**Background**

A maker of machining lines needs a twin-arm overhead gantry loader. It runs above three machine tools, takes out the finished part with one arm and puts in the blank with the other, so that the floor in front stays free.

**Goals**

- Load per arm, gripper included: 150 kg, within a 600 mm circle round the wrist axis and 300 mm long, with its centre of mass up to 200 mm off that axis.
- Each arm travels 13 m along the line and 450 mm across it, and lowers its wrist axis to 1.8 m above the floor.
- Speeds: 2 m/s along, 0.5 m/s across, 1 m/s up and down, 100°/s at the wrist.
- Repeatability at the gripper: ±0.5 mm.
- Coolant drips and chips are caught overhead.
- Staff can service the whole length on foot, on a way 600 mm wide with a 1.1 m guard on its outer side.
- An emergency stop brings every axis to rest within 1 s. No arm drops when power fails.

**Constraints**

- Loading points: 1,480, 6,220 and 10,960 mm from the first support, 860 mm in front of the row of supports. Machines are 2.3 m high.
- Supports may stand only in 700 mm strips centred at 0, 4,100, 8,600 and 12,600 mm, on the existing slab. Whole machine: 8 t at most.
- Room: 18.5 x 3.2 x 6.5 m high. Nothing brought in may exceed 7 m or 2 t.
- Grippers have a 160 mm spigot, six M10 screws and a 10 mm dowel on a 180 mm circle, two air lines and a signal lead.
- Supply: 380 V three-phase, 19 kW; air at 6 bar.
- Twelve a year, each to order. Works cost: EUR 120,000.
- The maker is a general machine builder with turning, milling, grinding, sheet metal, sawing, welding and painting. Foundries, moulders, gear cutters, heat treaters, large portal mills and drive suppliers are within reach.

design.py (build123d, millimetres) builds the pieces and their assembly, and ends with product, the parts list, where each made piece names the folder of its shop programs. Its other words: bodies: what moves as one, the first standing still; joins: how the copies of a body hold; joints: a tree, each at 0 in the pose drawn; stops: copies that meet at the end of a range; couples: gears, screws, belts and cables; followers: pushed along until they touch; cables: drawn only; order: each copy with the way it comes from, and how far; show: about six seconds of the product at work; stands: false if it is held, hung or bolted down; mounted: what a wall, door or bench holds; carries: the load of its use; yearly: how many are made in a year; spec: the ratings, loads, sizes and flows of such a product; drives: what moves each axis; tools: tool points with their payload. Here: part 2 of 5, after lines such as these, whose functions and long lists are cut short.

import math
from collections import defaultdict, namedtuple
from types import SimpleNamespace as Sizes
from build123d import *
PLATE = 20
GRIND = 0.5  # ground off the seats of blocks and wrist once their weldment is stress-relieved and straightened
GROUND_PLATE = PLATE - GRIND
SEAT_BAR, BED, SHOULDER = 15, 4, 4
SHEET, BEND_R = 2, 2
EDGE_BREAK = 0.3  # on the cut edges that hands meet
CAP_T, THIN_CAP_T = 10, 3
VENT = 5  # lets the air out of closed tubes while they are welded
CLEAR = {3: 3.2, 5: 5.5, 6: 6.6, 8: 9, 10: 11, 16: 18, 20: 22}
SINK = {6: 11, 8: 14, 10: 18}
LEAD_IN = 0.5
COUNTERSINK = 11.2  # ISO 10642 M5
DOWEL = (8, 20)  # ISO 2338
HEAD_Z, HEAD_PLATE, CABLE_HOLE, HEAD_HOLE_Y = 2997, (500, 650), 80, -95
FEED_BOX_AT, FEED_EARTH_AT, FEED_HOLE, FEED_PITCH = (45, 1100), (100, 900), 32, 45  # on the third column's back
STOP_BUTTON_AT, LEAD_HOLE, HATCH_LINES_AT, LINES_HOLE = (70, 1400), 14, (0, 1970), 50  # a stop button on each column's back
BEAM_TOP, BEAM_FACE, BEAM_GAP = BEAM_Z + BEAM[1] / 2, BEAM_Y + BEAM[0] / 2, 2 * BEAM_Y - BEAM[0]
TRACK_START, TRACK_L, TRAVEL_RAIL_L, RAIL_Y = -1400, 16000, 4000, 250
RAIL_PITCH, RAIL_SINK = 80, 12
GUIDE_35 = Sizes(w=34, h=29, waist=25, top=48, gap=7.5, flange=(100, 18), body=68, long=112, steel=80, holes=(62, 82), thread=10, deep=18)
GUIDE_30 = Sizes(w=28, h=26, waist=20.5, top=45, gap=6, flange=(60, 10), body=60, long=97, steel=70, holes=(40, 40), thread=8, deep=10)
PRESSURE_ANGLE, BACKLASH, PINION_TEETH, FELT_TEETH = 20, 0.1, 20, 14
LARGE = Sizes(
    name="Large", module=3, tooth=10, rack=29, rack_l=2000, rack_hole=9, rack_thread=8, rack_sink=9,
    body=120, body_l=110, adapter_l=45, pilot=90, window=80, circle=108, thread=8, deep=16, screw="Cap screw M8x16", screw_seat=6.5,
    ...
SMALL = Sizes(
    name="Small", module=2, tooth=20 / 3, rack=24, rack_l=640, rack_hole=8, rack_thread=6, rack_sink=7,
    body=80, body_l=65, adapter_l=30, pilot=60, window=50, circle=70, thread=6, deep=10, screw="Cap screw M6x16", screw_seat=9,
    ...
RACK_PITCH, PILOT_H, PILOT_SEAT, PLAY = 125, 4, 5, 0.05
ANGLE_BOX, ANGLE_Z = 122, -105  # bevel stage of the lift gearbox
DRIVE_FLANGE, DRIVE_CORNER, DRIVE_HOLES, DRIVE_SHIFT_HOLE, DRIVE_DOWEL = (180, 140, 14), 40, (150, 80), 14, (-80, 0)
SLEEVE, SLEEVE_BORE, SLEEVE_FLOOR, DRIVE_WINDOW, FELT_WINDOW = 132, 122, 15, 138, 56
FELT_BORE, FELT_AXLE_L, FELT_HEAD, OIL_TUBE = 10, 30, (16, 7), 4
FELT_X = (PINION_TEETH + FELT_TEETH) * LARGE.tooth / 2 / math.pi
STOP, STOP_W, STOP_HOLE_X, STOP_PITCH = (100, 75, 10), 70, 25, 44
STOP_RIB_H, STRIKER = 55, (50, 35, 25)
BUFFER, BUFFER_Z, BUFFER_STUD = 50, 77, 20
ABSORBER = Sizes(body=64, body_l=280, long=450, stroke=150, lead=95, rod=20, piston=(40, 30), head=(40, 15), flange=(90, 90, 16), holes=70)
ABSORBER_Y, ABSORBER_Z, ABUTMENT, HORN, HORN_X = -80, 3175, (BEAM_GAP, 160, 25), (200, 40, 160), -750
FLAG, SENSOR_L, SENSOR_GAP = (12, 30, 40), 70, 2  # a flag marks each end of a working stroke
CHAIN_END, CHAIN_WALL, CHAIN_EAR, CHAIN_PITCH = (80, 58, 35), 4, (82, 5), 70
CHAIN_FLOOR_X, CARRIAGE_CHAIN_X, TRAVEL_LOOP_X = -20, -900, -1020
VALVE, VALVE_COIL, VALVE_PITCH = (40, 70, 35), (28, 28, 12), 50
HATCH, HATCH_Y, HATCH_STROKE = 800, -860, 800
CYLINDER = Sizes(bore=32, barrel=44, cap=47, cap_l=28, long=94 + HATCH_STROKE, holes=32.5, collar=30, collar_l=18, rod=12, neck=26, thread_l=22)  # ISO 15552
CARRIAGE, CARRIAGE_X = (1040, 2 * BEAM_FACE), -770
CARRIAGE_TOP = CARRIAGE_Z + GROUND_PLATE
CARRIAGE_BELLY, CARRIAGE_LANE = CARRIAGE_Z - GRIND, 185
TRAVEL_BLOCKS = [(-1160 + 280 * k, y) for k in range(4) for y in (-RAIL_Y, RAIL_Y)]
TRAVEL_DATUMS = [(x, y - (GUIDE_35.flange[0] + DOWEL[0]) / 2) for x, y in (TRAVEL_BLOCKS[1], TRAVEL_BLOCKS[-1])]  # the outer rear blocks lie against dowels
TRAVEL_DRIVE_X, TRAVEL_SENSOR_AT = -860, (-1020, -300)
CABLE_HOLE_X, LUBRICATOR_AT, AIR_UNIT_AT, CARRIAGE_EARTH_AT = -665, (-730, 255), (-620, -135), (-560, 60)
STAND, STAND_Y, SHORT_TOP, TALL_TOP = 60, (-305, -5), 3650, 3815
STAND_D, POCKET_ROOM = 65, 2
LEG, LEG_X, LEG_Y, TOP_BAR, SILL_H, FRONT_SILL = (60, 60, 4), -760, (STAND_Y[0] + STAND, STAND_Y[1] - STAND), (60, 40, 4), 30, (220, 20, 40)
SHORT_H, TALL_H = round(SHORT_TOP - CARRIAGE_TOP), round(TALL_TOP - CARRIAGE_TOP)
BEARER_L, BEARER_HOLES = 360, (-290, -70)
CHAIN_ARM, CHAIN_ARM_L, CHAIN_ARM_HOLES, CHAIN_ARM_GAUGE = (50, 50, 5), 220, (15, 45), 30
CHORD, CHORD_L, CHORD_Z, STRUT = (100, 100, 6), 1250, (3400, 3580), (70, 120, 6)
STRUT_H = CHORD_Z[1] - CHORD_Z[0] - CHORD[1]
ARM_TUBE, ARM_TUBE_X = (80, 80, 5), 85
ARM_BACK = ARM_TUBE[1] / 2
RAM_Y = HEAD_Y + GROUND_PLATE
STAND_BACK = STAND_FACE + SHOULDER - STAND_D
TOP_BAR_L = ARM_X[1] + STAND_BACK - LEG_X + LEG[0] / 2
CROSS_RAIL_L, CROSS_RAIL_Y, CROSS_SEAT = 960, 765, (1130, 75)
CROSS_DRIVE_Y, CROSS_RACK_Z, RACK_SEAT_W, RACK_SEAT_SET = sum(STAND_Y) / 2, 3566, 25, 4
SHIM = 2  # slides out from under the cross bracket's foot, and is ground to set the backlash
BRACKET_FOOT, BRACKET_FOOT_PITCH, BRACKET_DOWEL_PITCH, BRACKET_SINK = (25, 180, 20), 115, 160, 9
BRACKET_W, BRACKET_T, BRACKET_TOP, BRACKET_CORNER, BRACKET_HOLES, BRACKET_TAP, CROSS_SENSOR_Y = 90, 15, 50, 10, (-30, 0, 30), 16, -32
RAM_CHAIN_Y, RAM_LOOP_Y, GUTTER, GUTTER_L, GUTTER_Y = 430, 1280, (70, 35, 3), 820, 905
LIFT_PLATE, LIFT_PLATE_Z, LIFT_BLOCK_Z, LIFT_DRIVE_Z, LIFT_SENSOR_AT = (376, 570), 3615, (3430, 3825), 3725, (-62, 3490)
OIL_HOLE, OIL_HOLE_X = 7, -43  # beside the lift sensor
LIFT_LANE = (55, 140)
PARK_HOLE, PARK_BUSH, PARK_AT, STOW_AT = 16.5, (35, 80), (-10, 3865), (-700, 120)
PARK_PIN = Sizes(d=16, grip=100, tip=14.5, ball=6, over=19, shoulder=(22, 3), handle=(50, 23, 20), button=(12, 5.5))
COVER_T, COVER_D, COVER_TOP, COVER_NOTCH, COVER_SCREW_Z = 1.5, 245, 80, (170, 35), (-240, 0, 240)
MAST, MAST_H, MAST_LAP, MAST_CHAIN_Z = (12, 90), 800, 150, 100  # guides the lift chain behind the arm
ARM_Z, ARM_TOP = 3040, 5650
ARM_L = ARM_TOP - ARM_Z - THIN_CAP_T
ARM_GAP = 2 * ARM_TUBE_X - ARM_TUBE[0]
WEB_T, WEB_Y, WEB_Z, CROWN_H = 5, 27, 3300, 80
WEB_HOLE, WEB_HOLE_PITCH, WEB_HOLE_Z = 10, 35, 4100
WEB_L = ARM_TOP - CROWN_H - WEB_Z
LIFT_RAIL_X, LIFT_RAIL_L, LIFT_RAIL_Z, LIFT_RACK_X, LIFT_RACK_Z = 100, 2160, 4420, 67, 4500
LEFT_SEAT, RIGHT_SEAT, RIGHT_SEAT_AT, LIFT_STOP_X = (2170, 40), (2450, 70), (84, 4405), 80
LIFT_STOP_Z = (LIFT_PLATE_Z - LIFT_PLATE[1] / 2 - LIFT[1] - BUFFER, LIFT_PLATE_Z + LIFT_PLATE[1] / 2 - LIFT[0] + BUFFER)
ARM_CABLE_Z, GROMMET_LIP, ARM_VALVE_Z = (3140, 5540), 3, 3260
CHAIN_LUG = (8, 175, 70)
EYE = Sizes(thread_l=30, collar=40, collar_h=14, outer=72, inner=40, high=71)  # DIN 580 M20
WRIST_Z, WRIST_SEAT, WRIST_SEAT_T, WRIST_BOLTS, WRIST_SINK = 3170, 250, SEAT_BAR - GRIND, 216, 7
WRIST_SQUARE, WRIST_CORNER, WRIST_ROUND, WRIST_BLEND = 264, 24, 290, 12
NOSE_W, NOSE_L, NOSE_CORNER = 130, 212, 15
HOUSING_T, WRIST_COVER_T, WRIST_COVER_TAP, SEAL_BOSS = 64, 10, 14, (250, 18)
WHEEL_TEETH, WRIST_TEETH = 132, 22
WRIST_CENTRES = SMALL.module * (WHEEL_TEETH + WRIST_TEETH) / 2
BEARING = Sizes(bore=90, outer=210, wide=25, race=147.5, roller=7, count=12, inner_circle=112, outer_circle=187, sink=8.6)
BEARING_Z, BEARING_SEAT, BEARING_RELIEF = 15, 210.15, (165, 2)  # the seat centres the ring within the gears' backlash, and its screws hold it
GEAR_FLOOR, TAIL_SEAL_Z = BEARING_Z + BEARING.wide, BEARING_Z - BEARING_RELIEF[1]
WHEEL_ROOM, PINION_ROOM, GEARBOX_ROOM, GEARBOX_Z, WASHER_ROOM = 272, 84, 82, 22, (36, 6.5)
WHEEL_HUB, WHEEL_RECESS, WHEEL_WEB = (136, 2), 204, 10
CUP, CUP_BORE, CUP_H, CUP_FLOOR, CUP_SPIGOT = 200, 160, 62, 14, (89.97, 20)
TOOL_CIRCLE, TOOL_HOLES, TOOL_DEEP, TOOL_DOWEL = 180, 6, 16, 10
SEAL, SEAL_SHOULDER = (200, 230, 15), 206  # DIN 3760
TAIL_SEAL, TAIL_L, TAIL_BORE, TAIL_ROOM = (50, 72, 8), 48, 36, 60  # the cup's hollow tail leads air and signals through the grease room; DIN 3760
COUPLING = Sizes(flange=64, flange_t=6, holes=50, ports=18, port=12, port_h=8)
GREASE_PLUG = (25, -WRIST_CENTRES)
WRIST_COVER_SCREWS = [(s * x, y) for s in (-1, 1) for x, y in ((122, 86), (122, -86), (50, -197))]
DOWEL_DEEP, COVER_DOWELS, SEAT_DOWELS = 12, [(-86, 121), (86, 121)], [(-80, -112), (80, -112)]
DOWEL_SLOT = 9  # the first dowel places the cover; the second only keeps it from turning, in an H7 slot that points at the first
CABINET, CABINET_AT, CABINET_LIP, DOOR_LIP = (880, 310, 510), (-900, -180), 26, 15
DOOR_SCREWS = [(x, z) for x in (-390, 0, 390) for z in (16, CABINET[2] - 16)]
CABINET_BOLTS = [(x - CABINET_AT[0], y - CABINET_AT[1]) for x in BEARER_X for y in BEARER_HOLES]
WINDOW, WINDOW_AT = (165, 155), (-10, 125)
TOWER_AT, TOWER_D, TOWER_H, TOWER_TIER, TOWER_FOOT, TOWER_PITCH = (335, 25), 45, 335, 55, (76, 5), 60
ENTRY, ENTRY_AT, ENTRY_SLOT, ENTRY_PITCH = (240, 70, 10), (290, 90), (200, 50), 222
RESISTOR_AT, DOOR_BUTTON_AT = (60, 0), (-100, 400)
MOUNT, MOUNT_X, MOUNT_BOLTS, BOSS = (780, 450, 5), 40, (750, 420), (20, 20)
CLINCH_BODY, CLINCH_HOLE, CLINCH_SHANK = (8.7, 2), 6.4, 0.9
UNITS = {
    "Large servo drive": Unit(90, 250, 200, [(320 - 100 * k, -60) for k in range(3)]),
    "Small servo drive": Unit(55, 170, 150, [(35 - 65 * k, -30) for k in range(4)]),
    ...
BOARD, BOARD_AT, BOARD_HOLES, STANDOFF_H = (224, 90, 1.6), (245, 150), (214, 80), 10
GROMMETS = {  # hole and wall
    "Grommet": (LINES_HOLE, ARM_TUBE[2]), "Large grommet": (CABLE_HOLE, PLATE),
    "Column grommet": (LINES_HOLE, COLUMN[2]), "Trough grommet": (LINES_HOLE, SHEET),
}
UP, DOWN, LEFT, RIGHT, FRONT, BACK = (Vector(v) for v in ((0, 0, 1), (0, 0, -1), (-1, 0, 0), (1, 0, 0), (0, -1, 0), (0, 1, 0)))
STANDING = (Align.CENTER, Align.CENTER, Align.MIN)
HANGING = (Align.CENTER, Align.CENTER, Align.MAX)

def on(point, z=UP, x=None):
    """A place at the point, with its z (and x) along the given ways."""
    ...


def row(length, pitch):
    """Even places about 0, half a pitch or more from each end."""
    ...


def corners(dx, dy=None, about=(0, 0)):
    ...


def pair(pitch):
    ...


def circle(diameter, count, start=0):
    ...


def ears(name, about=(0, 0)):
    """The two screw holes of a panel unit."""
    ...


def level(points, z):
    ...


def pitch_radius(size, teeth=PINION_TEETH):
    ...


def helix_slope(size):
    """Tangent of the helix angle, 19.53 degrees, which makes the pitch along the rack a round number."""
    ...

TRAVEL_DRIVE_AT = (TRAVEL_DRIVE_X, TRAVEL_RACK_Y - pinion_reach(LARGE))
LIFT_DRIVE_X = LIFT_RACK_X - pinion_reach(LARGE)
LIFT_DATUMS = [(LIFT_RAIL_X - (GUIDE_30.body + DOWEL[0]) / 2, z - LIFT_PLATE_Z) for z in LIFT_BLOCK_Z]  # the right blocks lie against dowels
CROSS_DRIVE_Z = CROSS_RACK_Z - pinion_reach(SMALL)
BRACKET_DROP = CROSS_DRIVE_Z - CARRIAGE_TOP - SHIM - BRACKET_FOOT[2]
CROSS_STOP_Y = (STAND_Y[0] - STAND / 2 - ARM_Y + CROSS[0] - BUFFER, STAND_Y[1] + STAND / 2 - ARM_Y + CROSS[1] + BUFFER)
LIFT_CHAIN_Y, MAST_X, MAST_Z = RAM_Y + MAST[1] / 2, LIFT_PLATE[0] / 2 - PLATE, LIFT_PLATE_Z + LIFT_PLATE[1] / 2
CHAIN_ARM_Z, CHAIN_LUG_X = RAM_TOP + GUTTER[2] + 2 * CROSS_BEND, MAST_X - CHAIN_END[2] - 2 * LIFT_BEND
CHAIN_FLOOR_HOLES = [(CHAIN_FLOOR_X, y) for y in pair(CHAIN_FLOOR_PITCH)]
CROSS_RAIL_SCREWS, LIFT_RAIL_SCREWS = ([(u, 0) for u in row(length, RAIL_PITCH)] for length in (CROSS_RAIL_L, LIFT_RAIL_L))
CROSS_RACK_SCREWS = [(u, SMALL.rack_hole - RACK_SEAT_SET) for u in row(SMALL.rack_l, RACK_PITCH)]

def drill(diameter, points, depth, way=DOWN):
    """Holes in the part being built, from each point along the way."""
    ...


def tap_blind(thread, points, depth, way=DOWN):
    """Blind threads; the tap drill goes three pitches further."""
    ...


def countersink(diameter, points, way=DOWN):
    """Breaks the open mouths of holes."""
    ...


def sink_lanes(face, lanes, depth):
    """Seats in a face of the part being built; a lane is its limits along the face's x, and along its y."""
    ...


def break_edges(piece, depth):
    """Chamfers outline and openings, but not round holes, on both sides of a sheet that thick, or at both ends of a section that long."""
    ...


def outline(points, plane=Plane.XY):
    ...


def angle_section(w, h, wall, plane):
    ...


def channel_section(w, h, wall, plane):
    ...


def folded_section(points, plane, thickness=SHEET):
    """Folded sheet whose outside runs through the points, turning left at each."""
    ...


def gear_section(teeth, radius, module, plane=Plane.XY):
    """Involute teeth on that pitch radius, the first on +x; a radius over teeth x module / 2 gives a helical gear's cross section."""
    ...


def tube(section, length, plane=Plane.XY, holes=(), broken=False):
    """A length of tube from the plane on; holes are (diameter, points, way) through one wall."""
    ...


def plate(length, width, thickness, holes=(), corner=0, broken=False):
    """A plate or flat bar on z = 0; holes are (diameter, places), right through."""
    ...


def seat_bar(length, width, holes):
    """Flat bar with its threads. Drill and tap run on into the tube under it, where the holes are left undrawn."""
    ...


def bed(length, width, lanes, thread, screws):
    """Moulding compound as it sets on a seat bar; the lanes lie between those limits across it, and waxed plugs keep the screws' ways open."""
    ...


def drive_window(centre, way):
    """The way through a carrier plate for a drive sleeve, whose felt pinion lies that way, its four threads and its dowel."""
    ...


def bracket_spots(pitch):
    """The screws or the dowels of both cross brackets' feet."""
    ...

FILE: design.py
def make_carriage_plate():
    """Two ground lanes underneath seat the blocks."""
    along = pair(CARRIAGE[0])

    def local(points):
        return [(x - CARRIAGE_X, y, PLATE) for x, y in points]

    with BuildPart() as carriage:
        with BuildSketch():
            RectangleRounded(*CARRIAGE, 10)
        extrude(amount=PLATE)
        break_edges(carriage, PLATE)
        sink_lanes(on((0, 0, 0), DOWN, LEFT), [(along, (-BEAM_FACE, -CARRIAGE_LANE)), (along, (CARRIAGE_LANE, BEAM_FACE))], GRIND)
        drill(CABLE_HOLE, local([(CABLE_HOLE_X, 0)]), PLATE)
        drill(PARK_BUSH[0], local([STOW_AT]), PLATE)
        drill(8, local([CARRIAGE_EARTH_AT]), PLATE)
        drive_window((TRAVEL_DRIVE_X - CARRIAGE_X, TRAVEL_DRIVE_AT[1]), RIGHT)
        drill(CLEAR[10], local([hole for block in TRAVEL_BLOCKS for hole in corners(*GUIDE_35.holes, block)]), PLATE)
        drill(10, local(bracket_spots(BRACKET_FOOT_PITCH)), PLATE)
        drill(DOWEL[0], local(bracket_spots(BRACKET_DOWEL_PITCH) + TRAVEL_DATUMS), PLATE)
        drill(12, local([TRAVEL_SENSOR_AT]), PLATE)
        drill(5, local([(CARRIAGE_CHAIN_X, y) for y in pair(CHAIN_PITCH)] + ears("Lubricator", LUBRICATOR_AT) + ears("Air unit", AIR_UNIT_AT)), PLATE)
    return carriage.part


def make_carriage_horn():
    """Hangs between the beams and strikes the shock absorbers."""
    return plate(*HORN)


def post_pockets(rear):
    """Lower and upper edge of each pocket. The ram's weight presses the front blocks down on a shoulder, and the rear ones up against one."""
    low, high = -GUIDE_30.body / 2 - POCKET_ROOM * rear, GUIDE_30.body / 2 + POCKET_ROOM * (not rear)
    return [(z - CARRIAGE_TOP + low, z - CARRIAGE_TOP + high) for z in CHORD_Z]


def stand_post(height, rear=False):
    """Two pockets at +x seat the blocks."""
    levels = [z - CARRIAGE_TOP for z in CHORD_Z]
    with BuildPart() as post:
        Box(STAND_D, STAND, height, align=(Align.MIN, Align.CENTER, Align.MIN))
        sink_lanes(on((STAND_D, 0, 0), RIGHT, BACK), [(pair(STAND), edges) for edges in post_pockets(rear)], SHOULDER)
        drill(CLEAR[8], [(0, y, z) for mid in levels for y, z in corners(*GUIDE_30.holes, (0, mid))], STAND_D, RIGHT)
        if rear:
            tap_blind(8, [(x, STAND / 2, CHAIN_ARM_Z - CHAIN_ARM_GAUGE - CARRIAGE_TOP) for x in CHAIN_ARM_HOLES], 18, FRONT)
    return post.part


def make_front_post():
    return stand_post(TALL_H)


def make_short_post():
    return stand_post(SHORT_H)


def make_rear_post():
    return stand_post(TALL_H, rear=True)


def make_sill():
    return plate(STAND - 10, STAND_Y[1] - STAND_Y[0] - STAND, SILL_H)


def make_front_sill():
    return plate(*FRONT_SILL)


def make_cabinet_leg():
    return tube(LEG, TALL_H, holes=[(VENT, [(0, LEG[1] / 2, LEG[1])], FRONT)])


def make_top_bar():
    return tube(TOP_BAR, TOP_BAR_L, Plane.YZ)


def make_bearer():
    return plate(STAND, BEARER_L, SILL_H, [(8, [(0, y - CROSS_DRIVE_Y) for y in BEARER_HOLES])], broken=True)


def make_chain_arm():
    """Its corner lies along x; the leg along y is screwed to the post, the leg along z carries the chain."""
    wall = CHAIN_ARM[2]
    with BuildPart() as arm:
        extrude(angle_section(*CHAIN_ARM, Plane.YZ), amount=CHAIN_ARM_L, dir=RIGHT)
        drill(CLEAR[8], [(x, CHAIN_ARM_GAUGE, 0) for x in CHAIN_ARM_HOLES], wall, UP)
        drill(5, [(x - STAND_BACK, 0, CHAIN_ARM_GAUGE) for x in pair(CHAIN_PITCH)], wall, BACK)
    return arm.part


def gearbox_seat(size, thickness):
    """Pilot seat H7, a window that passes the pinion, and four sunk screw holes for a gearbox that lies under z = 0."""
    drill(size.window, [(0, 0, thickness)], thickness)
    drill(size.pilot, [(0, 0, 0)], PILOT_SEAT, UP)
    Cone(size.pilot / 2 + LEAD_IN, size.pilot / 2, LEAD_IN, align=STANDING, mode=Mode.SUBTRACT)
    with Locations(*level(circle(size.circle, 4, 45), thickness)):
        CounterBoreHole(CLEAR[size.thread] / 2, SINK[size.thread] / 2, thickness - size.screw_seat)


def make_drive_sleeve():
    """Reaches through its carrier plate, so that gearbox, pinion and oiler come out as one from the motor's side."""
    rim = -GROUND_PLATE - DRIVE_FLANGE[2]
    with BuildPart() as sleeve:
        with BuildSketch(Plane.XY.offset(rim)):
            RectangleRounded(*DRIVE_FLANGE[:2], DRIVE_CORNER)
        extrude(amount=DRIVE_FLANGE[2])
        with Locations((0, 0, rim)):
            Cylinder(SLEEVE / 2, SLEEVE_FLOOR - rim, align=STANDING)
        drill(SLEEVE_BORE, [(0, 0, rim)], -rim, UP)
        gearbox_seat(LARGE, SLEEVE_FLOOR)
        drill(DRIVE_SHIFT_HOLE, level(corners(*DRIVE_HOLES), rim), DRIVE_FLANGE[2], UP)
        drill(DOWEL[0], level([DRIVE_DOWEL], rim), DRIVE_FLANGE[2], UP)
        drill(8, [(FELT_X, 0, SLEEVE_FLOOR)], SLEEVE_FLOOR)
    return sleeve.part


def make_cross_bracket():
    with BuildPart() as bracket:
        with BuildSketch(), Locations((0, -BRACKET_DROP)):
            Rectangle(BRACKET_W, BRACKET_DROP + BRACKET_TOP, align=(Align.CENTER, Align.MIN))
        extrude(amount=BRACKET_T)
        fillet(bracket.edges().filter_by(Axis.Z).group_by(Axis.Y)[-1], BRACKET_CORNER)
        gearbox_seat(SMALL, BRACKET_T)
        drill(12, [(-CROSS_SENSOR_Y, CHORD_Z[0] - CROSS_DRIVE_Z, BRACKET_T)], BRACKET_T)
        tap_blind(8, [(x, -BRACKET_DROP, BRACKET_T / 2) for x in BRACKET_HOLES], BRACKET_TAP, BACK)
    return bracket.part


def make_bracket_foot():
    """Screwed under the cross bracket on the bench, and to the carriage from above."""
    high = BRACKET_FOOT[2]
    with BuildPart() as foot:
        Box(*BRACKET_FOOT, align=STANDING)
        for diameter, depth in ((CLEAR[8], high), (SINK[8], BRACKET_SINK)):
            drill(diameter, [(0, y, 0) for y in BRACKET_HOLES], depth, UP)
        drill(CLEAR[10], [(0, y, high) for y in pair(BRACKET_FOOT_PITCH)], high)
        drill(DOWEL[0], [(0, y, high) for y in pair(BRACKET_DOWEL_PITCH)], high)
    return foot.part


def make_bracket_shim():
    """Its open slots pass the screws and dowels."""
    with BuildPart() as shim:
        with BuildSketch():
            Rectangle(*BRACKET_FOOT[:2])
            with Locations(*[(-BRACKET_FOOT[0] / 2, y) for y in pair(BRACKET_FOOT_PITCH) + pair(BRACKET_DOWEL_PITCH)]):
                SlotCenterToCenter(BRACKET_FOOT[0], CLEAR[10], mode=Mode.SUBTRACT)
        extrude(amount=SHIM)
    return shim.part


def make_large_end_washer():
    return washer(CLEAR[LARGE.end_thread], *LARGE.washer)


def make_small_end_washer():
    return washer(CLEAR[SMALL.end_thread], *SMALL.washer)


# ---- Ram


def make_lower_chord():
    return tube(CHORD, CHORD_L, Plane.ZX)


def make_upper_chord():
    return tube(CHORD, CHORD_L, Plane.ZX, [(5, [(x, RAM_CHAIN_Y - RAM_Y, CHORD[1] / 2) for x in pair(CHAIN_PITCH)], DOWN)])


def make_ram_strut():
    return tube(STRUT, STRUT_H, holes=[(VENT, [(STRUT[0] / 2, 0, STRUT_H / 2)], LEFT)])


def make_ram_cap():
    return plate(CHORD[0], 2 * CHORD[1] + STRUT_H, CAP_T, [(2 * VENT, [(0, z) for z in pair(CHORD_Z[1] - CHORD_Z[0])])], corner=2 * CHORD[2], broken=True)


def make_cross_rail_seat():
    stops = [(y + side * STOP_HOLE_X - CROSS_RAIL_Y, v) for y, side in zip(CROSS_STOP_Y, (-1, 1)) for v in pair(STOP_PITCH)]
    return seat_bar(*CROSS_SEAT, [(8, CROSS_RAIL_SCREWS), (10, stops)])


def make_cross_rail_bed():
    """The rail lies in a groove, as the front post pushes it up and the rear one down."""
    return bed(CROSS_RAIL_L, CROSS_SEAT[1], [pair(GUIDE_30.w + PLAY)], 8, CROSS_RAIL_SCREWS)


def make_cross_rack_seat():
    return seat_bar(SMALL.rack_l, RACK_SEAT_W, [(6, CROSS_RACK_SCREWS)])


def make_cross_rack_bed():
    return bed(SMALL.rack_l, RACK_SEAT_W, [(-RACK_SEAT_SET, RACK_SEAT_W / 2)], 6, CROSS_RACK_SCREWS)


def make_chain_gutter():
    with BuildPart() as gutter:
        extrude(channel_section(*GUTTER, Plane.YZ), amount=GUTTER_L / 2, both=True)
    return gutter.part


def make_lift_plate():
    """The ram's head; two lanes in its upper face seat the arm's blocks."""
    blocks = [(x, z - LIFT_PLATE_Z) for x in pair(2 * LIFT_RAIL_X) for z in LIFT_BLOCK_Z]
    with BuildPart() as head:
        Box(*LIFT_PLATE, PLATE, align=STANDING)
        sink_lanes(Pos(0, 0, PLATE), [(across, pair(LIFT_PLATE[1])) for across in ((-LIFT_LANE[1], -LIFT_LANE[0]), LIFT_LANE)], GRIND)
        drill(DOWEL[0], level(LIFT_DATUMS, PLATE), PLATE)
        drive_window((LIFT_DRIVE_X, LIFT_DRIVE_Z - LIFT_PLATE_Z), FRONT)
        drill(CLEAR[8], level([hole for block in blocks for hole in corners(*GUIDE_30.holes, block)], PLATE), PLATE)
        drill(12, [(LIFT_SENSOR_AT[0], LIFT_SENSOR_AT[1] - LIFT_PLATE_Z, PLATE)], PLATE)
        drill(OIL_HOLE, [(OIL_HOLE_X, LIFT_SENSOR_AT[1] - LIFT_PLATE_Z, PLATE)], PLATE)
        drill(PARK_BUSH[0], [(PARK_AT[0], PARK_AT[1] - LIFT_PLATE_Z, PLATE)], PLATE)
        for way in (LEFT, RIGHT):
            tap_blind(5, [(-way.X * LIFT_PLATE[0] / 2, y, PLATE / 2) for y in COVER_SCREW_Z], 12, way)
    return head.part


def make_stow_bush():
    return washer(PARK_HOLE, PARK_BUSH[0], PARK_PIN.grip)


def make_park_bush():
    return washer(PARK_HOLE, *PARK_BUSH)


def make_striker():
    """Widens the lift plate's edge to the whole face of a buffer."""
    return plate(*STRIKER)


def make_lift_cover():
    """Its front lies on y = 0; the notch clears the wrist."""
    half, high = LIFT_PLATE[0] / 2 + COVER_T, LIFT_PLATE[1] / 2
    fold = BEND_R + COVER_T
    with BuildPart() as cover:
        extrude(folded_section([(-half, COVER_D), (-half, 0), (half, 0), (half, COVER_D)], Plane.XY, COVER_T), amount=high, both=True)
        extrude(folded_section([(COVER_TOP, high + fold + 2), (0, high + fold + 2), (0, high)], Plane.YZ, COVER_T), amount=half - fold - 1, both=True)
        with BuildSketch(Plane.XZ):
            with BuildLine():
                arc = ThreePointArc((-COVER_NOTCH[0] / 2, -high), (0, COVER_NOTCH[1] - high), (COVER_NOTCH[0] / 2, -high))
                Line(arc @ 0, arc @ 1)
            make_face()
        extrude(amount=COVER_T, both=True, mode=Mode.SUBTRACT)
        drill(CLEAR[5], [(-half, COVER_D - PLATE / 2, z) for z in COVER_SCREW_Z], 2 * half, RIGHT)
        break_edges(cover, COVER_T)
    return cover.part


def make_chain_mast():
    return plate(MAST_H + MAST_LAP, MAST[1], MAST[0], [(5, [(MAST_CHAIN_Z - (MAST_H - MAST_LAP) / 2, v) for v in pair(CHAIN_PITCH)])], broken=True)


# ---- Arm


def make_right_arm_tube():
    return tube(ARM_TUBE, ARM_L, holes=[(VENT, [(0, ARM_BACK, ARM_BACK)], FRONT)])


def make_left_arm_tube():
    ways = [(0, ARM_BACK, z - ARM_Z) for z in ARM_CABLE_Z]
    screws = [(0, ARM_BACK, ARM_VALVE_Z - ARM_Z + z) for z in pair(VALVE_PITCH)]
    return tube(ARM_TUBE, ARM_L, holes=[(LINES_HOLE, ways, FRONT), (5, screws, FRONT)])


def make_arm_cap():
    return plate(*ARM_TUBE[:2], THIN_CAP_T, corner=2 * ARM_TUBE[2])


def make_arm_web():
    with BuildPart() as web:
        Box(ARM_GAP, WEB_T, WEB_L, align=STANDING)
        drill(PARK_HOLE, [(PARK_AT[0], WEB_T / 2, PARK_AT[1] - WEB_Z)], WEB_T, FRONT)
        drill(WEB_HOLE, [(x, WEB_T / 2, WEB_HOLE_Z - WEB_Z) for x in pair(WEB_HOLE_PITCH)], WEB_T, FRONT)
    return web.part


def make_arm_crown():
    with BuildPart() as crown:
        Box(ARM_GAP, ARM_TUBE[1], CROWN_H, align=HANGING)
        chamfer(crown.edges(), EDGE_BREAK)
        tap_blind(20, [(0, 0, 0)], EYE.thread_l + 5)  # for an eye bolt DIN 580 M20
    return crown.part


def make_left_lift_seat():
    return seat_bar(*LEFT_SEAT, [(8, LIFT_RAIL_SCREWS)])


def make_left_lift_bed():
    return bed(LIFT_RAIL_L, LEFT_SEAT[1], [(-LEFT_SEAT[1] / 2, GUIDE_30.w / 2)], 8, LIFT_RAIL_SCREWS)


def right_seat_screws(z):
    """The screws of rail and rack, from that height on the seat's middle line."""
    x = RIGHT_SEAT_AT[0]
    rail = [(LIFT_RAIL_Z - z + u, LIFT_RAIL_X - x) for u, _ in LIFT_RAIL_SCREWS]
    return rail + [(LIFT_RACK_Z - z + u, LIFT_RACK_X - LARGE.rack_hole - x) for u in row(LARGE.rack_l, RACK_PITCH)]


def make_right_lift_seat():
    """Carries a rail, the rack and both stops; its x runs up the arm."""
    x, z = RIGHT_SEAT_AT
    stops = [(h + side * STOP_HOLE_X - z, LIFT_STOP_X - x + v) for h, side in zip(LIFT_STOP_Z, (-1, 1)) for v in pair(STOP_PITCH)]
    return seat_bar(*RIGHT_SEAT, [(8, right_seat_screws(z)), (10, stops)])


def make_right_lift_bed():
    """Rack and rail lie against the two sides of one rib."""
    x, (left, right) = RIGHT_SEAT_AT[0], pair(RIGHT_SEAT[1])
    return bed(LIFT_RAIL_L, RIGHT_SEAT[1], [(left, LIFT_RACK_X - x), (LIFT_RAIL_X - GUIDE_30.w / 2 - x, right)], 8, right_seat_screws(LIFT_RAIL_Z))


def make_chain_lug():
    return plate(CHAIN_LUG[1], CHAIN_LUG[2], CHAIN_LUG[0], [(5, [(LIFT_CHAIN_Y - ARM_BACK - CHAIN_LUG[1] / 2 + u, 0) for u in pair(CHAIN_PITCH)])], broken=True)


def make_wrist_seat():
    with BuildPart() as seat:
        with BuildSketch():
            RectangleRounded(WRIST_SEAT, WRIST_SEAT, 15)
            with Locations((0, -WRIST_CENTRES)):
                RectangleRounded(ARM_GAP, ARM_GAP + 50, 10, mode=Mode.SUBTRACT)
        extrude(amount=WRIST_SEAT_T)
        break_edges(seat, WRIST_SEAT_T)
        drill(10, level(corners(WRIST_BOLTS), WRIST_SEAT_T), WRIST_SEAT_T)
        drill(DOWEL[0], level(SEAT_DOWELS, WRIST_SEAT_T), WRIST_SEAT_T)
        drill(TAIL_ROOM, [(0, 0, WRIST_SEAT_T)], WRIST_SEAT_T)
    return seat.part


# ---- Wrist


def wrist_outline():
    with BuildSketch() as shape:
        RectangleRounded(WRIST_SQUARE, WRIST_SQUARE, WRIST_CORNER)
        Circle(WRIST_ROUND / 2, mode=Mode.ADD)
        RectangleRounded(NOSE_W, NOSE_L, NOSE_CORNER, align=(Align.CENTER, Align.MAX))
        on_square = [v for v in shape.vertices() if math.isclose(max(abs(v.X), abs(v.Y)), WRIST_SQUARE / 2)]
        fillet([v for v in on_square if min(abs(v.X), abs(v.Y)) < NOSE_W / 2 + 1], WRIST_BLEND)
    return shape.sketch


def lead_in(diameter, point, way=DOWN):
    """A chamfer at the mouth of a bore."""
    with Locations(on(point, way)):
        Cone(diameter / 2 + LEAD_IN, diameter / 2, LEAD_IN, align=STANDING, mode=Mode.SUBTRACT)


def make_wrist_housing():
    gearbox_screws = [(x, y - WRIST_CENTRES, GEAR_FLOOR) for x, y in circle(SMALL.circle, 4, 45)]
    with BuildPart() as housing:
        extrude(wrist_outline(), amount=HOUSING_T)
        break_edges(housing, HOUSING_T)
        drill(WHEEL_ROOM, [(0, 0, HOUSING_T)], HOUSING_T - GEAR_FLOOR)
        drill(PINION_ROOM, [(0, -WRIST_CENTRES, HOUSING_T)], HOUSING_T - GEARBOX_Z - SMALL.screw_seat)
        drill(BEARING_SEAT, [(0, 0, GEAR_FLOOR)], BEARING.wide)
        lead_in(BEARING_SEAT, (0, 0, GEAR_FLOOR))
        drill(BEARING_RELIEF[0], [(0, 0, BEARING_Z)], BEARING_RELIEF[1])
        with Locations((0, 0, TAIL_SEAL_Z)):
            CounterBoreHole(TAIL_ROOM / 2, TAIL_SEAL[1] / 2, TAIL_SEAL[2])  # DIN 3760 seat, H8
        lead_in(TAIL_SEAL[1], (0, 0, TAIL_SEAL_Z))
        drill(8, level(circle(BEARING.outer_circle, BEARING.count), BEARING_Z), BEARING_Z)
        drill(GEARBOX_ROOM, [(0, -WRIST_CENTRES, 0)], GEARBOX_Z, UP)
        drill(SMALL.pilot, [(0, -WRIST_CENTRES, GEAR_FLOOR)], GEAR_FLOOR)  # H7
        lead_in(SMALL.pilot, (0, -WRIST_CENTRES, GEARBOX_Z), UP)
        drill(CLEAR[6], gearbox_screws, GEAR_FLOOR)
        with Locations(*level(corners(WRIST_BOLTS), HOUSING_T)):
            CounterBoreHole(CLEAR[10] / 2, SINK[10] / 2, WRIST_SINK)
        tap_blind(6, level(WRIST_COVER_SCREWS, HOUSING_T), WRIST_COVER_TAP)
        drill(DOWEL[0], level(COVER_DOWELS, HOUSING_T), DOWEL_DEEP)
        drill(DOWEL[0], level(SEAT_DOWELS, 0), DOWEL_DEEP, UP)
    return housing.part


def make_wrist_cover():
    with BuildPart() as cover:
        extrude(wrist_outline(), amount=WRIST_COVER_T)
        break_edges(cover, WRIST_COVER_T)
        Cylinder(SEAL_BOSS[0] / 2, SEAL_BOSS[1], align=STANDING)
        chamfer(cover.edges().group_by(Axis.Z)[-1], EDGE_BREAK)
        with Locations((0, 0, SEAL_BOSS[1])):
            CounterBoreHole(SEAL_SHOULDER / 2, SEAL[1] / 2, SEAL[2])  # DIN 3760 seat, H8
        lead_in(SEAL[1], (0, 0, SEAL_BOSS[1]))
        drill(WASHER_ROOM[0], [(0, -WRIST_CENTRES, 0)], WASHER_ROOM[1], UP)
        drill(SINK[10], level(corners(WRIST_BOLTS), WRIST_COVER_T), WRIST_COVER_T)
        countersink(SINK[10], level(corners(WRIST_BOLTS), WRIST_COVER_T))
        drill(CLEAR[6], level(WRIST_COVER_SCREWS, WRIST_COVER_T), WRIST_COVER_T)
        drill(DOWEL[0], level(COVER_DOWELS[:1], WRIST_COVER_T), WRIST_COVER_T)
        with BuildSketch(), Locations(COVER_DOWELS[1]):
            SlotOverall(DOWEL_SLOT, DOWEL[0])
        extrude(amount=WRIST_COVER_T, mode=Mode.SUBTRACT)
        drill(6, level([GREASE_PLUG], WRIST_COVER_T), WRIST_COVER_T)
    return cover.part


def make_wrist_wheel():
    top = WHEEL_HUB[1] + SMALL.face
    teeth = gear_section(WHEEL_TEETH, WHEEL_TEETH * SMALL.module / 2, SMALL.module, Plane.XY.offset(WHEEL_HUB[1]))
    with BuildPart() as wheel:
        extrude(teeth, amount=SMALL.face, dir=UP)
        Cylinder(WHEEL_HUB[0] / 2, WHEEL_HUB[1], align=STANDING)
        with Locations((0, 0, top)):
            CounterBoreHole(BEARING.bore / 2, WHEEL_RECESS / 2, top - WHEEL_WEB)
        rings = wheel.edges().filter_by(lambda edge: edge.is_closed).group_by(Axis.Z)
        fillet([ring.sort_by(SortBy.RADIUS)[-1] for ring in rings[1:3]], LEAD_IN)
        lead_in(BEARING.bore, (0, 0, WHEEL_WEB))
        drill(CLEAR[8], level(circle(BEARING.inner_circle, BEARING.count), WHEEL_WEB), WHEEL_WEB)
    return wheel.part


def keyed_hub(size):
    """The hub under a pinion's teeth, with bore H7 and keyway DIN 6885 toward +x."""
    Cylinder(size.hub / 2, size.pinion_l - size.face, align=STANDING)
    drill(size.shaft, [(0, 0, size.pinion_l)], size.pinion_l)
    Box(size.shaft / 2 + size.hub_deep, size.key[0], size.pinion_l, align=(Align.MIN, Align.CENTER, Align.MIN), mode=Mode.SUBTRACT)


def make_wrist_pinion():
    teeth = gear_section(WRIST_TEETH, WRIST_TEETH * SMALL.module / 2, SMALL.module, Plane.XY.offset(SMALL.pinion_l - SMALL.face))
    with BuildPart() as pinion:
        extrude(teeth, amount=SMALL.face, dir=UP)
        keyed_hub(SMALL)
        lead_in(SMALL.shaft, (0, 0, 0), UP)
    return pinion.part


def make_tool_flange():
    """A cup with a hollow tail: a seal runs on each, and a gripper centres in the 160 H7 bore."""
    with BuildPart() as cup:
        Cylinder(CUP / 2, CUP_H, align=STANDING)
        Cylinder(CUP_SPIGOT[0] / 2, CUP_SPIGOT[1], align=HANGING)
        Cylinder(TAIL_SEAL[0] / 2, TAIL_L, align=HANGING)
        drill(CUP_BORE, [(0, 0, CUP_H)], CUP_H - CUP_FLOOR)
        rims = cup.edges().filter_by(GeomType.CIRCLE).group_by(Axis.Z)
        chamfer([*rims[-1], *(rim.sort_by(SortBy.RADIUS)[-1] for rim in rims[:3])], 2 * LEAD_IN)
        drill(TAIL_BORE, [(0, 0, CUP_FLOOR)], CUP_FLOOR + TAIL_L)
        with Locations(*level(circle(BEARING.inner_circle, BEARING.count), CUP_FLOOR)):
            CounterBoreHole(CLEAR[8] / 2, SINK[8] / 2, BEARING.sink)
        tap_blind(5, level(circle(COUPLING.holes, 2), CUP_FLOOR), CUP_FLOOR)
        tap_blind(10, level(circle(TOOL_CIRCLE, TOOL_HOLES), CUP_H), TOOL_DEEP)
        drill(TOOL_DOWEL, [(0, TOOL_CIRCLE / 2, CUP_H)], DOWEL_DEEP)
        countersink(SINK[8], level(circle(BEARING.inner_circle, BEARING.count), CUP_FLOOR))
        countersink(TOOL_DOWEL, level([*circle(TOOL_CIRCLE, TOOL_HOLES), (0, TOOL_CIRCLE / 2)], CUP_H))
    return cup.part


# ---- Cabinet


def make_cabinet_shell():
    front, rear = pair(CABINET[1])
    high = CABINET[2]
    section = [(rear, high - CABINET_LIP), (rear, high), (front, high), (front, 0), (rear, 0), (rear, CABINET_LIP)]
    with BuildPart() as shell:
        extrude(folded_section(section, Plane.YZ), amount=CABINET[0] / 2 - SHEET, both=True)
        with BuildSketch(), Locations(ENTRY_AT):
            RectangleRounded(*ENTRY_SLOT, 5)
        extrude(amount=SHEET, mode=Mode.SUBTRACT)
        drill(CLINCH_HOLE, [(ENTRY_AT[0] + x, ENTRY_AT[1], SHEET) for x in pair(ENTRY_PITCH)], SHEET)
        drill(CLEAR[8], level(CABINET_BOLTS, SHEET), SHEET)
        drill(LEAD_HOLE, level([TOWER_AT], high), SHEET)
        drill(CLINCH_HOLE, [(TOWER_AT[0] + x, TOWER_AT[1], high) for x in pair(TOWER_PITCH)], SHEET)
        drill(CLINCH_HOLE, [(x, rear, z) for x, z in DOOR_SCREWS], SHEET, FRONT)
    return shell.part


def make_cabinet_end():
    return plate(*CABINET[1:], SHEET, [(FEED_HOLE, [RESISTOR_AT]), (CLINCH_HOLE, ears("Braking resistor", RESISTOR_AT))], corner=BEND_R + SHEET, broken=True)


def make_cabinet_fan_end():
    with BuildPart() as end:
        with BuildSketch():
            RectangleRounded(*CABINET[1:], BEND_R + SHEET)
            with Locations(WINDOW_AT):
                RectangleRounded(*WINDOW, 3, mode=Mode.SUBTRACT)
        extrude(amount=SHEET)
        break_edges(end, SHEET)
        drill(CLINCH_HOLE, level(ears("Filter fan", WINDOW_AT), SHEET), SHEET)
    return end.part


def make_cabinet_door():
    """Faces the walkway; the fan's air leaves by its slots."""
    left, right = pair(CABINET[0] + 2 * (BEND_R + SHEET))
    with BuildPart() as door:
        extrude(folded_section([(left, DOOR_LIP), (left, 0), (right, 0), (right, DOOR_LIP)], Plane.XY), amount=CABINET[2], dir=UP)
        drill(CLEAR[5], [(x, 0, z) for x, z in DOOR_SCREWS], SHEET, BACK)
        drill(LEAD_HOLE, [(DOOR_BUTTON_AT[0], 0, DOOR_BUTTON_AT[1])], SHEET, BACK)
        drill(CLINCH_HOLE, [(x, 0, z) for x, z in ears("Stop button", DOOR_BUTTON_AT)], SHEET, BACK)
        with BuildSketch(Plane.XZ), Locations((-ENTRY_AT[0], CABINET[2] / 2)), GridLocations(90, 12, 2, 24):
            SlotOverall(80, 5)
        extrude(amount=-SHEET, mode=Mode.SUBTRACT)
        break_edges(door, SHEET)
    return door.part


def make_mounting_boss():
    with BuildPart() as boss:
        Cylinder(BOSS[0] / 2, BOSS[1], align=STANDING)
        Hole(8 / 2)
    return boss.part


def make_mounting_plate():
    screws = [hole for name, unit in UNITS.items() for place in unit.places for hole in ears(name, place)]
    return plate(*MOUNT, [(CLEAR[8], corners(*MOUNT_BOLTS)), (5, screws), (3, board_holes(BOARD_AT))], corner=5)


def board_holes(about=(0, 0)):
    return corners(*BOARD_HOLES, about) + [(about[0], about[1] + y) for y in pair(BOARD_HOLES[1])]


def make_brake_board():
    return plate(*BOARD, [(CLEAR[3], board_holes())])

# ---- Bought: guides, racks and pinions


def rail_section(guide, play=0):
    w, waist, h = guide.w / 2 + play, guide.waist / 2 + play, guide.h
    half = [(w, -play), (w, 0.45 * h), (waist, 0.58 * h), (waist, 0.68 * h), (w, 0.8 * h), (w, h + play)]
    return outline(half + [(-u, v) for u, v in half[::-1]], Plane.YZ)


def rail(guide, length):
    with BuildPart() as piece:
        extrude(rail_section(guide), amount=length / 2, both=True)
        with Locations(*[(x, 0, guide.h) for x in row(length, RAIL_PITCH)]):
            CounterBoreHole(CLEAR[8] / 2, SINK[8] / 2, RAIL_SINK)
    return piece.part


def make_travel_rail():
    return rail(GUIDE_35, TRAVEL_RAIL_L)


def make_cross_rail():
    return rail(GUIDE_30, CROSS_RAIL_L)


def make_lift_rail():
    return rail(GUIDE_30, LIFT_RAIL_L)


def guide_block(guide):
    with BuildPart() as block:
        with Locations((0, 0, guide.top)):
            Box(guide.steel, guide.body, guide.top - guide.gap, align=HANGING)
            Box(guide.steel, *guide.flange, align=HANGING)
        with Locations((0, 0, guide.gap)):
            Box(guide.long, guide.body - 2, guide.top - guide.gap - 2, align=STANDING)  # end caps with wipers
        extrude(rail_section(guide, PLAY), amount=guide.long, both=True, mode=Mode.SUBTRACT)
        drill(guide.thread, level(corners(*guide.holes), guide.top), guide.deep)
    return block.part


def make_travel_block():
    return guide_block(GUIDE_35)


def make_cross_block():
    return guide_block(GUIDE_30)


def make_lift_block():
    return guide_block(GUIDE_30)


def rack(size):
    """Lies on z = 0 with its back on y = 0; halfway up, a gap stands at x = 0."""
    slope, line = helix_slope(size), size.rack - size.module
    flank = math.tan(math.radians(PRESSURE_ANGLE)) * math.hypot(1, slope)
    root, start = line - 1.25 * size.module, -size.rack_l / 2 - slope * size.rack / 2
    half = [(size.tooth / 4 - BACKLASH / 2 + (line - y) * flank, y) for y in (root, size.rack)]
    tooth = [(-u, y) for u, y in half] + half[::-1]
    teeth = [(start + size.tooth * (k + 0.5) + u, y) for k in range(round(size.rack_l / size.tooth)) for u, y in tooth]
    side = Face(Wire.make_polygon([(start, 0), (start, root), *teeth, (start + size.rack_l, root), (start + size.rack_l, 0)]))
    with BuildPart() as piece:
        extrude(side, amount=size.rack * math.hypot(1, slope), dir=(slope, 0, 1))
        with Locations(*[(x, size.rack_hole, size.rack) for x in row(size.rack_l, RACK_PITCH)]):
            CounterBoreHole(CLEAR[size.rack_thread] / 2, SINK[size.rack_thread] / 2, size.rack_sink)
    return piece.part


def make_large_rack():
    return rack(LARGE)


def make_small_rack():
    return rack(SMALL)


def helical_teeth(size, teeth, width, hand=1):
    """Halfway up, a tooth stands on +x."""
    radius = pitch_radius(size, teeth)
    twist = hand * math.degrees(width * helix_slope(size) / radius)
    section = gear_section(teeth, radius, size.module).rotate(Axis.Z, -twist / 2)
    return Solid.extrude_linear_with_rotation(section, (0, 0, 0), (0, 0, width), twist)


def rack_pinion(size):
    teeth = Pos(0, 0, size.pinion_l - size.face) * helical_teeth(size, PINION_TEETH, size.face)
    with BuildPart() as pinion:
        add(teeth)
        keyed_hub(size)
    return pinion.part


def make_large_pinion():
    return rack_pinion(LARGE)


def make_small_pinion():
    return rack_pinion(SMALL)


def make_oiling_pinion():
    teeth = helical_teeth(LARGE, FELT_TEETH, FELT_AXLE_L - 4 * PLAY, hand=-1)
    with BuildPart() as pinion:
        add(teeth)
        Hole(FELT_BORE / 2 + PLAY)
    return pinion.part


# ---- Bought: gearboxes and motors. The mounting face lies on z = 0 and the shaft points up.


def motor_seat(size, angled=False):
    """Where the motor sits on its gearbox."""
    if angled:
        return on((0, -ANGLE_BOX / 2 - size.adapter_l, ANGLE_Z), BACK, DOWN)
    return Pos(0, 0, -size.body_l - size.adapter_l)


def carrier_profile(size, play):
    """Half section of the planet carrier and its bearing collar, grown by the play."""
    rim, collar = size.body / 2 - 12 + play, size.collar / 2 + play
    return [(0, -45 - play), (rim, -45 - play), (rim, play - 20), (collar, play - 20), (collar, size.shoulder), (0, size.shoulder)]


def input_profile(size, angled, play):
    """Half section of the clamp hub with the sun gear or bevel pinion on it, about the motor's axis, grown by the play."""
    hub, stem, top = size.motor_shaft[0] + play, size.shaft / 3 + play, size.motor_shaft[1] + 5 + play
    if angled:
        apex = ANGLE_BOX / 2 + size.adapter_l
        gear = [(stem, apex - 35 - play), (34 + play, apex - 35 - play), (19 + play, apex - 20 + play), (0, apex - 20 + play)]
    else:
        gear = [(stem, size.body_l + size.adapter_l - 30), (0, size.body_l + size.adapter_l - 30)]
    return [(0, 10 - play), (hub, 10 - play), (hub, top), (stem, top), *gear]


def gearbox_housing(size, angled=False):
    seat = Plane(motor_seat(size, angled))
    with BuildPart() as housing:
        Cylinder(size.body / 2, -ANGLE_Z if angled else size.body_l, align=HANGING)
        Cylinder(size.pilot / 2 - 0.01, PILOT_H, align=STANDING)
        if angled:
            with BuildSketch(Plane.XZ), Locations((0, ANGLE_Z)):
                RectangleRounded(ANGLE_BOX, ANGLE_BOX, 2)
            extrude(amount=ANGLE_BOX / 2, both=True)
        with BuildSketch(seat):
            RectangleRounded(size.motor + 1, size.motor + 1, 6)
        extrude(amount=size.adapter_l)
        revolve(outline(carrier_profile(size, PLAY), Plane.XZ), Axis.Z, mode=Mode.SUBTRACT)
        revolve(outline(input_profile(size, angled, PLAY), Plane(seat.location * Plane.XZ.location)), Axis(seat.origin, seat.z_dir), mode=Mode.SUBTRACT)
        if angled:
            drill(76, [(0, 0, -50)], 95)
            drill(size.collar + 1, [(0, 0, -40)], 15)
        drill(size.motor_pilot, [seat.origin], PILOT_SEAT, seat.z_dir)
        drill(size.motor_shaft[0] + 6, [seat.origin], 12, seat.z_dir)
        drill(size.thread, [seat.from_local_coords(p) for p in level(circle(size.motor_circle, 4, 45), 0)], 16, seat.z_dir)
        drill(size.thread, level(circle(size.circle, 4, 45), 0), size.deep)
    return housing.part


def make_travel_gearbox():
    return gearbox_housing(LARGE)


def make_lift_gearbox():
    return gearbox_housing(LARGE, angled=True)


def make_cross_gearbox():
    return gearbox_housing(SMALL)


def make_wrist_gearbox():
    return gearbox_housing(SMALL)


def key_place(size):
    return on((size.shaft / 2 - size.key_deep, 0, size.shoulder + (size.pinion_l - 0.5) / 2), RIGHT, UP)


def gearbox_output(size, angled=False):
    end = size.shoulder + size.pinion_l - 0.5
    with BuildPart() as shaft:
        revolve(outline(carrier_profile(size, 0), Plane.XZ), Axis.Z)
        Cylinder(size.shaft / 2, end, align=STANDING)
        chamfer(shaft.edges().group_by(Axis.Z)[-1], LEAD_IN)
        if angled:
            crown = [(0, ANGLE_Z + 20), (20, ANGLE_Z + 20), (35, ANGLE_Z + 35), (size.collar / 2, ANGLE_Z + 35), (size.collar / 2, -40), (0, -40)]
            revolve(outline(crown, Plane.XZ), Axis.Z)
        with BuildSketch(Plane(key_place(size))):
            SlotOverall(size.key[2], size.key[0])
        extrude(amount=size.key[1], mode=Mode.SUBTRACT)
        drill(size.end_thread, [(0, 0, end)], 20)
    return shaft.part


def make_travel_gearbox_output():
    return gearbox_output(LARGE)


def make_lift_gearbox_output():
    return gearbox_output(LARGE, angled=True)


def make_cross_gearbox_output():
    return gearbox_output(SMALL)


def make_wrist_gearbox_output():
    return gearbox_output(SMALL)


def gearbox_input(size, angled=False):
    with BuildPart() as hub:
        revolve(outline(input_profile(size, angled, 0), Plane.XZ), Axis.Z)
        drill(size.motor_shaft[0], [(0, 0, 0)], size.motor_shaft[1] + 1, UP)
        Box(size.motor, 1.5, size.motor_shaft[1], align=(Align.MIN, Align.CENTER, Align.MIN), mode=Mode.SUBTRACT)  # the clamp's slit
    return hub.part


def make_travel_gearbox_input():
    return gearbox_input(LARGE)


def make_lift_gearbox_input():
    return gearbox_input(LARGE, angled=True)


def make_cross_gearbox_input():
    return gearbox_input(SMALL)


def make_wrist_gearbox_input():
    return gearbox_input(SMALL)


def rotor_profile(size, play):
    """Half section of shaft, magnet core, brake disc and encoder disc, grown by the play."""
    shaft, long = size.motor_shaft[0] / 2 + play, size.motor_l
    points = [(0, -0.95 * long - play), (shaft, -0.95 * long - play)]
    for low, high, radius in ((0.92, 0.9, 0.2), (0.76, 0.72, 0.36), (0.6, 0.12, 0.26)):
        low, high, radius = -low * long - play, play - high * long, radius * size.motor + play
        points += [(shaft, low), (radius, low), (radius, high), (shaft, high)]
    return points + [(shaft, size.motor_shaft[1]), (0, size.motor_shaft[1])]


def plug_place(size):
    """The mouth of a motor's keyed one-cable plug."""
    return on((0, size.motor / 2 - 1 + size.plug[1], -0.68 * size.motor_l), BACK)


def servo_motor(size):
    with BuildPart() as motor:
        with BuildSketch():
            RegularPolygon(size.motor / 2 - 1, 8, major_radius=False, rotation=22.5)
        extrude(amount=-0.8 * size.motor_l)
        Cylinder(0.38 * size.motor, size.motor_l, align=HANGING)  # encoder cap
        fillet(motor.edges().group_by(Axis.Z)[0], 5)
        with BuildSketch():
            RectangleRounded(size.motor, size.motor, 6)
        extrude(amount=-size.flange)
        Cylinder(size.motor_pilot / 2 - 0.01, PILOT_H, align=STANDING)
        with Locations(plug_place(size)):
            Cylinder(size.plug[0] / 2, size.plug[1], align=HANGING)
        drill(CLEAR[size.thread], level(circle(size.motor_circle, 4, 45), 0), size.flange)
        revolve(outline(rotor_profile(size, PLAY), Plane.XZ), Axis.Z, mode=Mode.SUBTRACT)
    return motor.part


def make_large_motor():
    return servo_motor(LARGE)


def make_small_motor():
    return servo_motor(SMALL)


def motor_rotor(size):
    with BuildPart() as rotor:
        revolve(outline(rotor_profile(size, 0), Plane.XZ), Axis.Z)
        chamfer(rotor.edges().group_by(Axis.Z)[-1], LEAD_IN)
    return rotor.part


def make_large_motor_rotor():
    return motor_rotor(LARGE)


def make_small_motor_rotor():
    return motor_rotor(SMALL)


def parallel_key(size):
    with BuildPart() as key:
        with BuildSketch():
            SlotOverall(size.key[2], size.key[0])
        extrude(amount=size.key[1])
    return key.part


def make_large_key():
    return parallel_key(LARGE)


def make_small_key():
    return parallel_key(SMALL)


# ---- Bought: bearing, seal, cylinder and fittings


def make_bearing_outer_ring():
    race, vee, mid = BEARING.race / 2 + PLAY, BEARING.roller, BEARING.wide / 2
    rim = (BEARING.outer - 0.03) / 2  # the ring's lower limit
    with BuildPart() as ring:
        revolve(outline([(race, 0), (rim, 0), (rim, 2 * mid), (race, 2 * mid), (race, mid + vee), (race + vee, mid), (race, mid - vee)], Plane.XZ), Axis.Z)
        chamfer(ring.edges().filter_by(GeomType.CIRCLE).group_by(SortBy.RADIUS)[-1], 1.2)
        with Locations(*level(circle(BEARING.outer_circle, BEARING.count), BEARING.wide)):
            CounterBoreHole(CLEAR[8] / 2, SINK[8] / 2, BEARING.sink)
    return ring.part


def make_bearing_inner_ring():
    """The crossed rollers are drawn as one ridge."""
    race, vee, mid = BEARING.race / 2 - PLAY, BEARING.roller, BEARING.wide / 2
    with BuildPart() as ring:
        revolve(outline([(BEARING.bore / 2, 0), (race, 0), (race, mid - vee), (race + vee, mid), (race, mid + vee), (race, 2 * mid), (BEARING.bore / 2, 2 * mid)], Plane.XZ), Axis.Z)
        chamfer(ring.edges().filter_by(GeomType.CIRCLE).group_by(SortBy.RADIUS)[0], 1.2)
        drill(8, level(circle(BEARING.inner_circle, BEARING.count), BEARING.wide), BEARING.wide)
    return ring.part


def lip_seal(bore, outside, wide):
    """Drawn as fitted, with lip and rim squeezed to the sizes of shaft and seat."""
    shaft, seat, gap, wall = bore / 2, outside / 2, wide / 5, wide / 4
    rim = [(seat - wall, wide - wall), (seat - wall, 0), (seat - 1, 0), (seat, 1.5), (seat, wide)]
    lip = [(shaft + gap, wide), (shaft + gap, wide - wall), (shaft, wall), (shaft + gap, 1), (shaft + gap + 2, 1), (shaft + gap + 2, wide - wall)]
    with BuildPart() as seal:
        revolve(outline(rim + lip, Plane.XZ), Axis.Z)
    return seal.part


def make_lip_seal():
    return lip_seal(*SEAL)


def make_tail_seal():
    return lip_seal(*TAIL_SEAL)


def make_tool_coupling():
    c = COUPLING
    with BuildPart() as coupling:
        Cylinder(c.flange / 2, c.flange_t, align=STANDING)
        Cylinder(TAIL_BORE / 2 - 0.2, CUP_FLOOR, align=HANGING)
        with Locations(*level(circle(c.ports, 3, 90), c.flange_t)):
            Cylinder(c.port / 2, c.port_h, align=STANDING)
        drill(6, level(circle(c.ports, 3, 90), c.flange_t + c.port_h), c.flange_t + c.port_h + CUP_FLOOR)
        drill(CLEAR[5], level(circle(c.holes, 2), c.flange_t), c.flange_t)
    return coupling.part


def make_hatch_cylinder():
    c = CYLINDER
    with BuildPart() as body:
        with BuildSketch(Plane.XY, Plane.XY.offset(c.cap_l - c.long)):
            RectangleRounded(c.cap, c.cap, 4.5)
        extrude(amount=-c.cap_l)
        with BuildSketch():
            RectangleRounded(c.barrel, c.barrel, 5.5)
        extrude(amount=-c.long)
        Cylinder(c.collar / 2, c.collar_l, align=STANDING)
        drill(c.bore, [(0, 0, -c.cap_l)], c.long - 2 * c.cap_l)
        drill(c.rod + 0.2, [(0, 0, c.collar_l)], 2 * c.cap_l)
        drill(6, level(corners(c.holes), 0), 16)
    return body.part


def make_hatch_cylinder_rod():
    c = CYLINDER
    with BuildPart() as rod:
        with Locations((0, 0, c.cap_l - c.long + PLAY)):
            Cylinder(c.bore / 2 - 0.1, c.long - 2 * c.cap_l - HATCH_STROKE - 2 * PLAY, align=STANDING)
            Cylinder(c.rod / 2, c.long - c.cap_l + c.neck - PLAY, align=STANDING)
        Cylinder(10 / 2, c.neck + c.thread_l, align=STANDING)
    return rod.part


def make_valve():
    with BuildPart() as valve:
        Box(*VALVE, align=STANDING)
        Box(*VALVE_COIL[:2], VALVE[2] + VALVE_COIL[2], align=STANDING)  # solenoid and plug
        drill(CLEAR[5], [(0, y, VALVE[2]) for y in pair(VALVE_PITCH)], VALVE[2])
    return valve.part


def make_buffer():
    with BuildPart() as buffer:
        Cylinder(BUFFER / 2, BUFFER, align=STANDING)
        chamfer(buffer.edges().group_by(Axis.Z)[-1], 3)
        Cylinder(10 / 2, BUFFER_STUD, align=HANGING)
    return buffer.part


def make_shock_absorber():
    a = ABSORBER
    with BuildPart() as body:
        Box(*a.flange, align=STANDING)
        fillet(body.edges().filter_by(Axis.Z), 8)
        Cylinder(a.body / 2, a.body_l, align=STANDING)
        drill(a.rod + 2 * PLAY, [(0, 0, a.body_l)], a.body_l - a.flange[2])
        drill(a.piston[0] + 2 * PLAY, [(0, 0, a.flange[2])], a.stroke + a.piston[1], UP)
        drill(CLEAR[10], level(corners(a.holes), a.flange[2]), a.flange[2])
    return body.part


def make_shock_absorber_rod():
    a = ABSORBER
    with BuildPart() as rod:
        with Locations((0, 0, a.long)):
            Cylinder(a.head[0] / 2, a.head[1], align=HANGING)
            Cylinder(a.rod / 2, a.long - a.stroke - a.flange[2], align=HANGING)
        with Locations((0, 0, a.flange[2] + a.stroke)):
            Cylinder(a.piston[0] / 2, a.piston[1], align=STANDING)
        chamfer(rod.edges().group_by(Axis.Z)[-1], 2)
    return rod.part


def make_park_pin():
    """Pin, balls, handle and button are drawn as one."""
    p = PARK_PIN
    with BuildPart() as pin:
        Cylinder(p.d / 2, p.grip + p.tip, align=HANGING)
        chamfer(pin.edges().group_by(Axis.Z)[0], 2)
        Cylinder(p.shoulder[0] / 2, p.shoulder[1], align=STANDING)
        with BuildSketch(Plane.XY.offset(p.shoulder[1])):
            SlotOverall(*p.handle[:2])
        extrude(amount=p.handle[2])
        Cylinder(p.button[0] / 2, p.shoulder[1] + p.handle[2] + p.button[1], align=STANDING)
        with Locations(*[(0, y, -p.grip - p.ball / 2) for y in pair(p.over - p.ball)]):
            Sphere(p.ball / 2)
    return pin.part


def make_home_sensor():
    """The sensing face lies on z = 0."""
    with BuildPart() as sensor:
        Cylinder(12 / 2, SENSOR_L - 15, align=STANDING)
        Cylinder(10 / 2, SENSOR_L, align=STANDING)  # plug
    return sensor.part


def chain_end(eared):
    """End link of an energy chain, which clamps the cables; the links between two ends are drawn as one round hose."""
    (long, wide, high), floor = CHAIN_END, CHAIN_EAR[1]
    with BuildPart() as link:
        Box(long, wide, high, align=STANDING)
        fillet(link.edges().filter_by(Axis.Y), 10)
        with Locations((0, 0, high / 2)):
            Box(long, wide - 2 * CHAIN_WALL, high - 2 * floor, mode=Mode.SUBTRACT)
        if eared:
            Box(30, *CHAIN_EAR, align=STANDING)
            drill(CLEAR[5], [(0, y, floor) for y in pair(CHAIN_PITCH)], floor)
        else:
            with Locations(*level(CHAIN_FLOOR_HOLES, floor)):
                CounterSinkHole(CLEAR[5] / 2, COUNTERSINK / 2, counter_sink_angle=90)
            drill(COUNTERSINK + 1, level(CHAIN_FLOOR_HOLES, high), floor)
    return link.part


def make_chain_end():
    return chain_end(eared=True)


def make_trough_chain_end():
    return chain_end(eared=False)


def grommet(hole, wall):
    rim, lip = hole / 2, GROMMET_LIP
    section = [(rim - lip, lip), (rim + lip, lip), (rim + lip, 0), (rim, 0), (rim, -wall), (rim + lip / 3, -wall), (rim - lip / 3, -wall - lip), (rim - lip, -wall - lip)]
    with BuildPart() as ring:
        revolve(outline(section, Plane.XZ), Axis.Z)
    return ring.part


def make_grommet():
    return grommet(*GROMMETS["Grommet"])


def make_large_grommet():
    return grommet(*GROMMETS["Large grommet"])


def make_column_grommet():
    return grommet(*GROMMETS["Column grommet"])


def make_trough_grommet():
    return grommet(*GROMMETS["Trough grommet"])


def make_eye_bolt():
    wire = (EYE.outer - EYE.inner) / 2
    with BuildPart() as bolt:
        Cylinder(20 / 2, EYE.thread_l, align=HANGING)
        Cylinder(EYE.collar / 2, EYE.collar_h / 2, align=STANDING)
        with Locations((0, 0, EYE.collar_h / 2)):
            Cone(EYE.collar / 2 - 0.5, wire / 4, EYE.collar_h / 2, align=STANDING)
        with Locations(on((0, 0, EYE.high - EYE.outer / 2), RIGHT)):
            Torus((EYE.outer - wire) / 2, wire / 2)
    return bolt.part
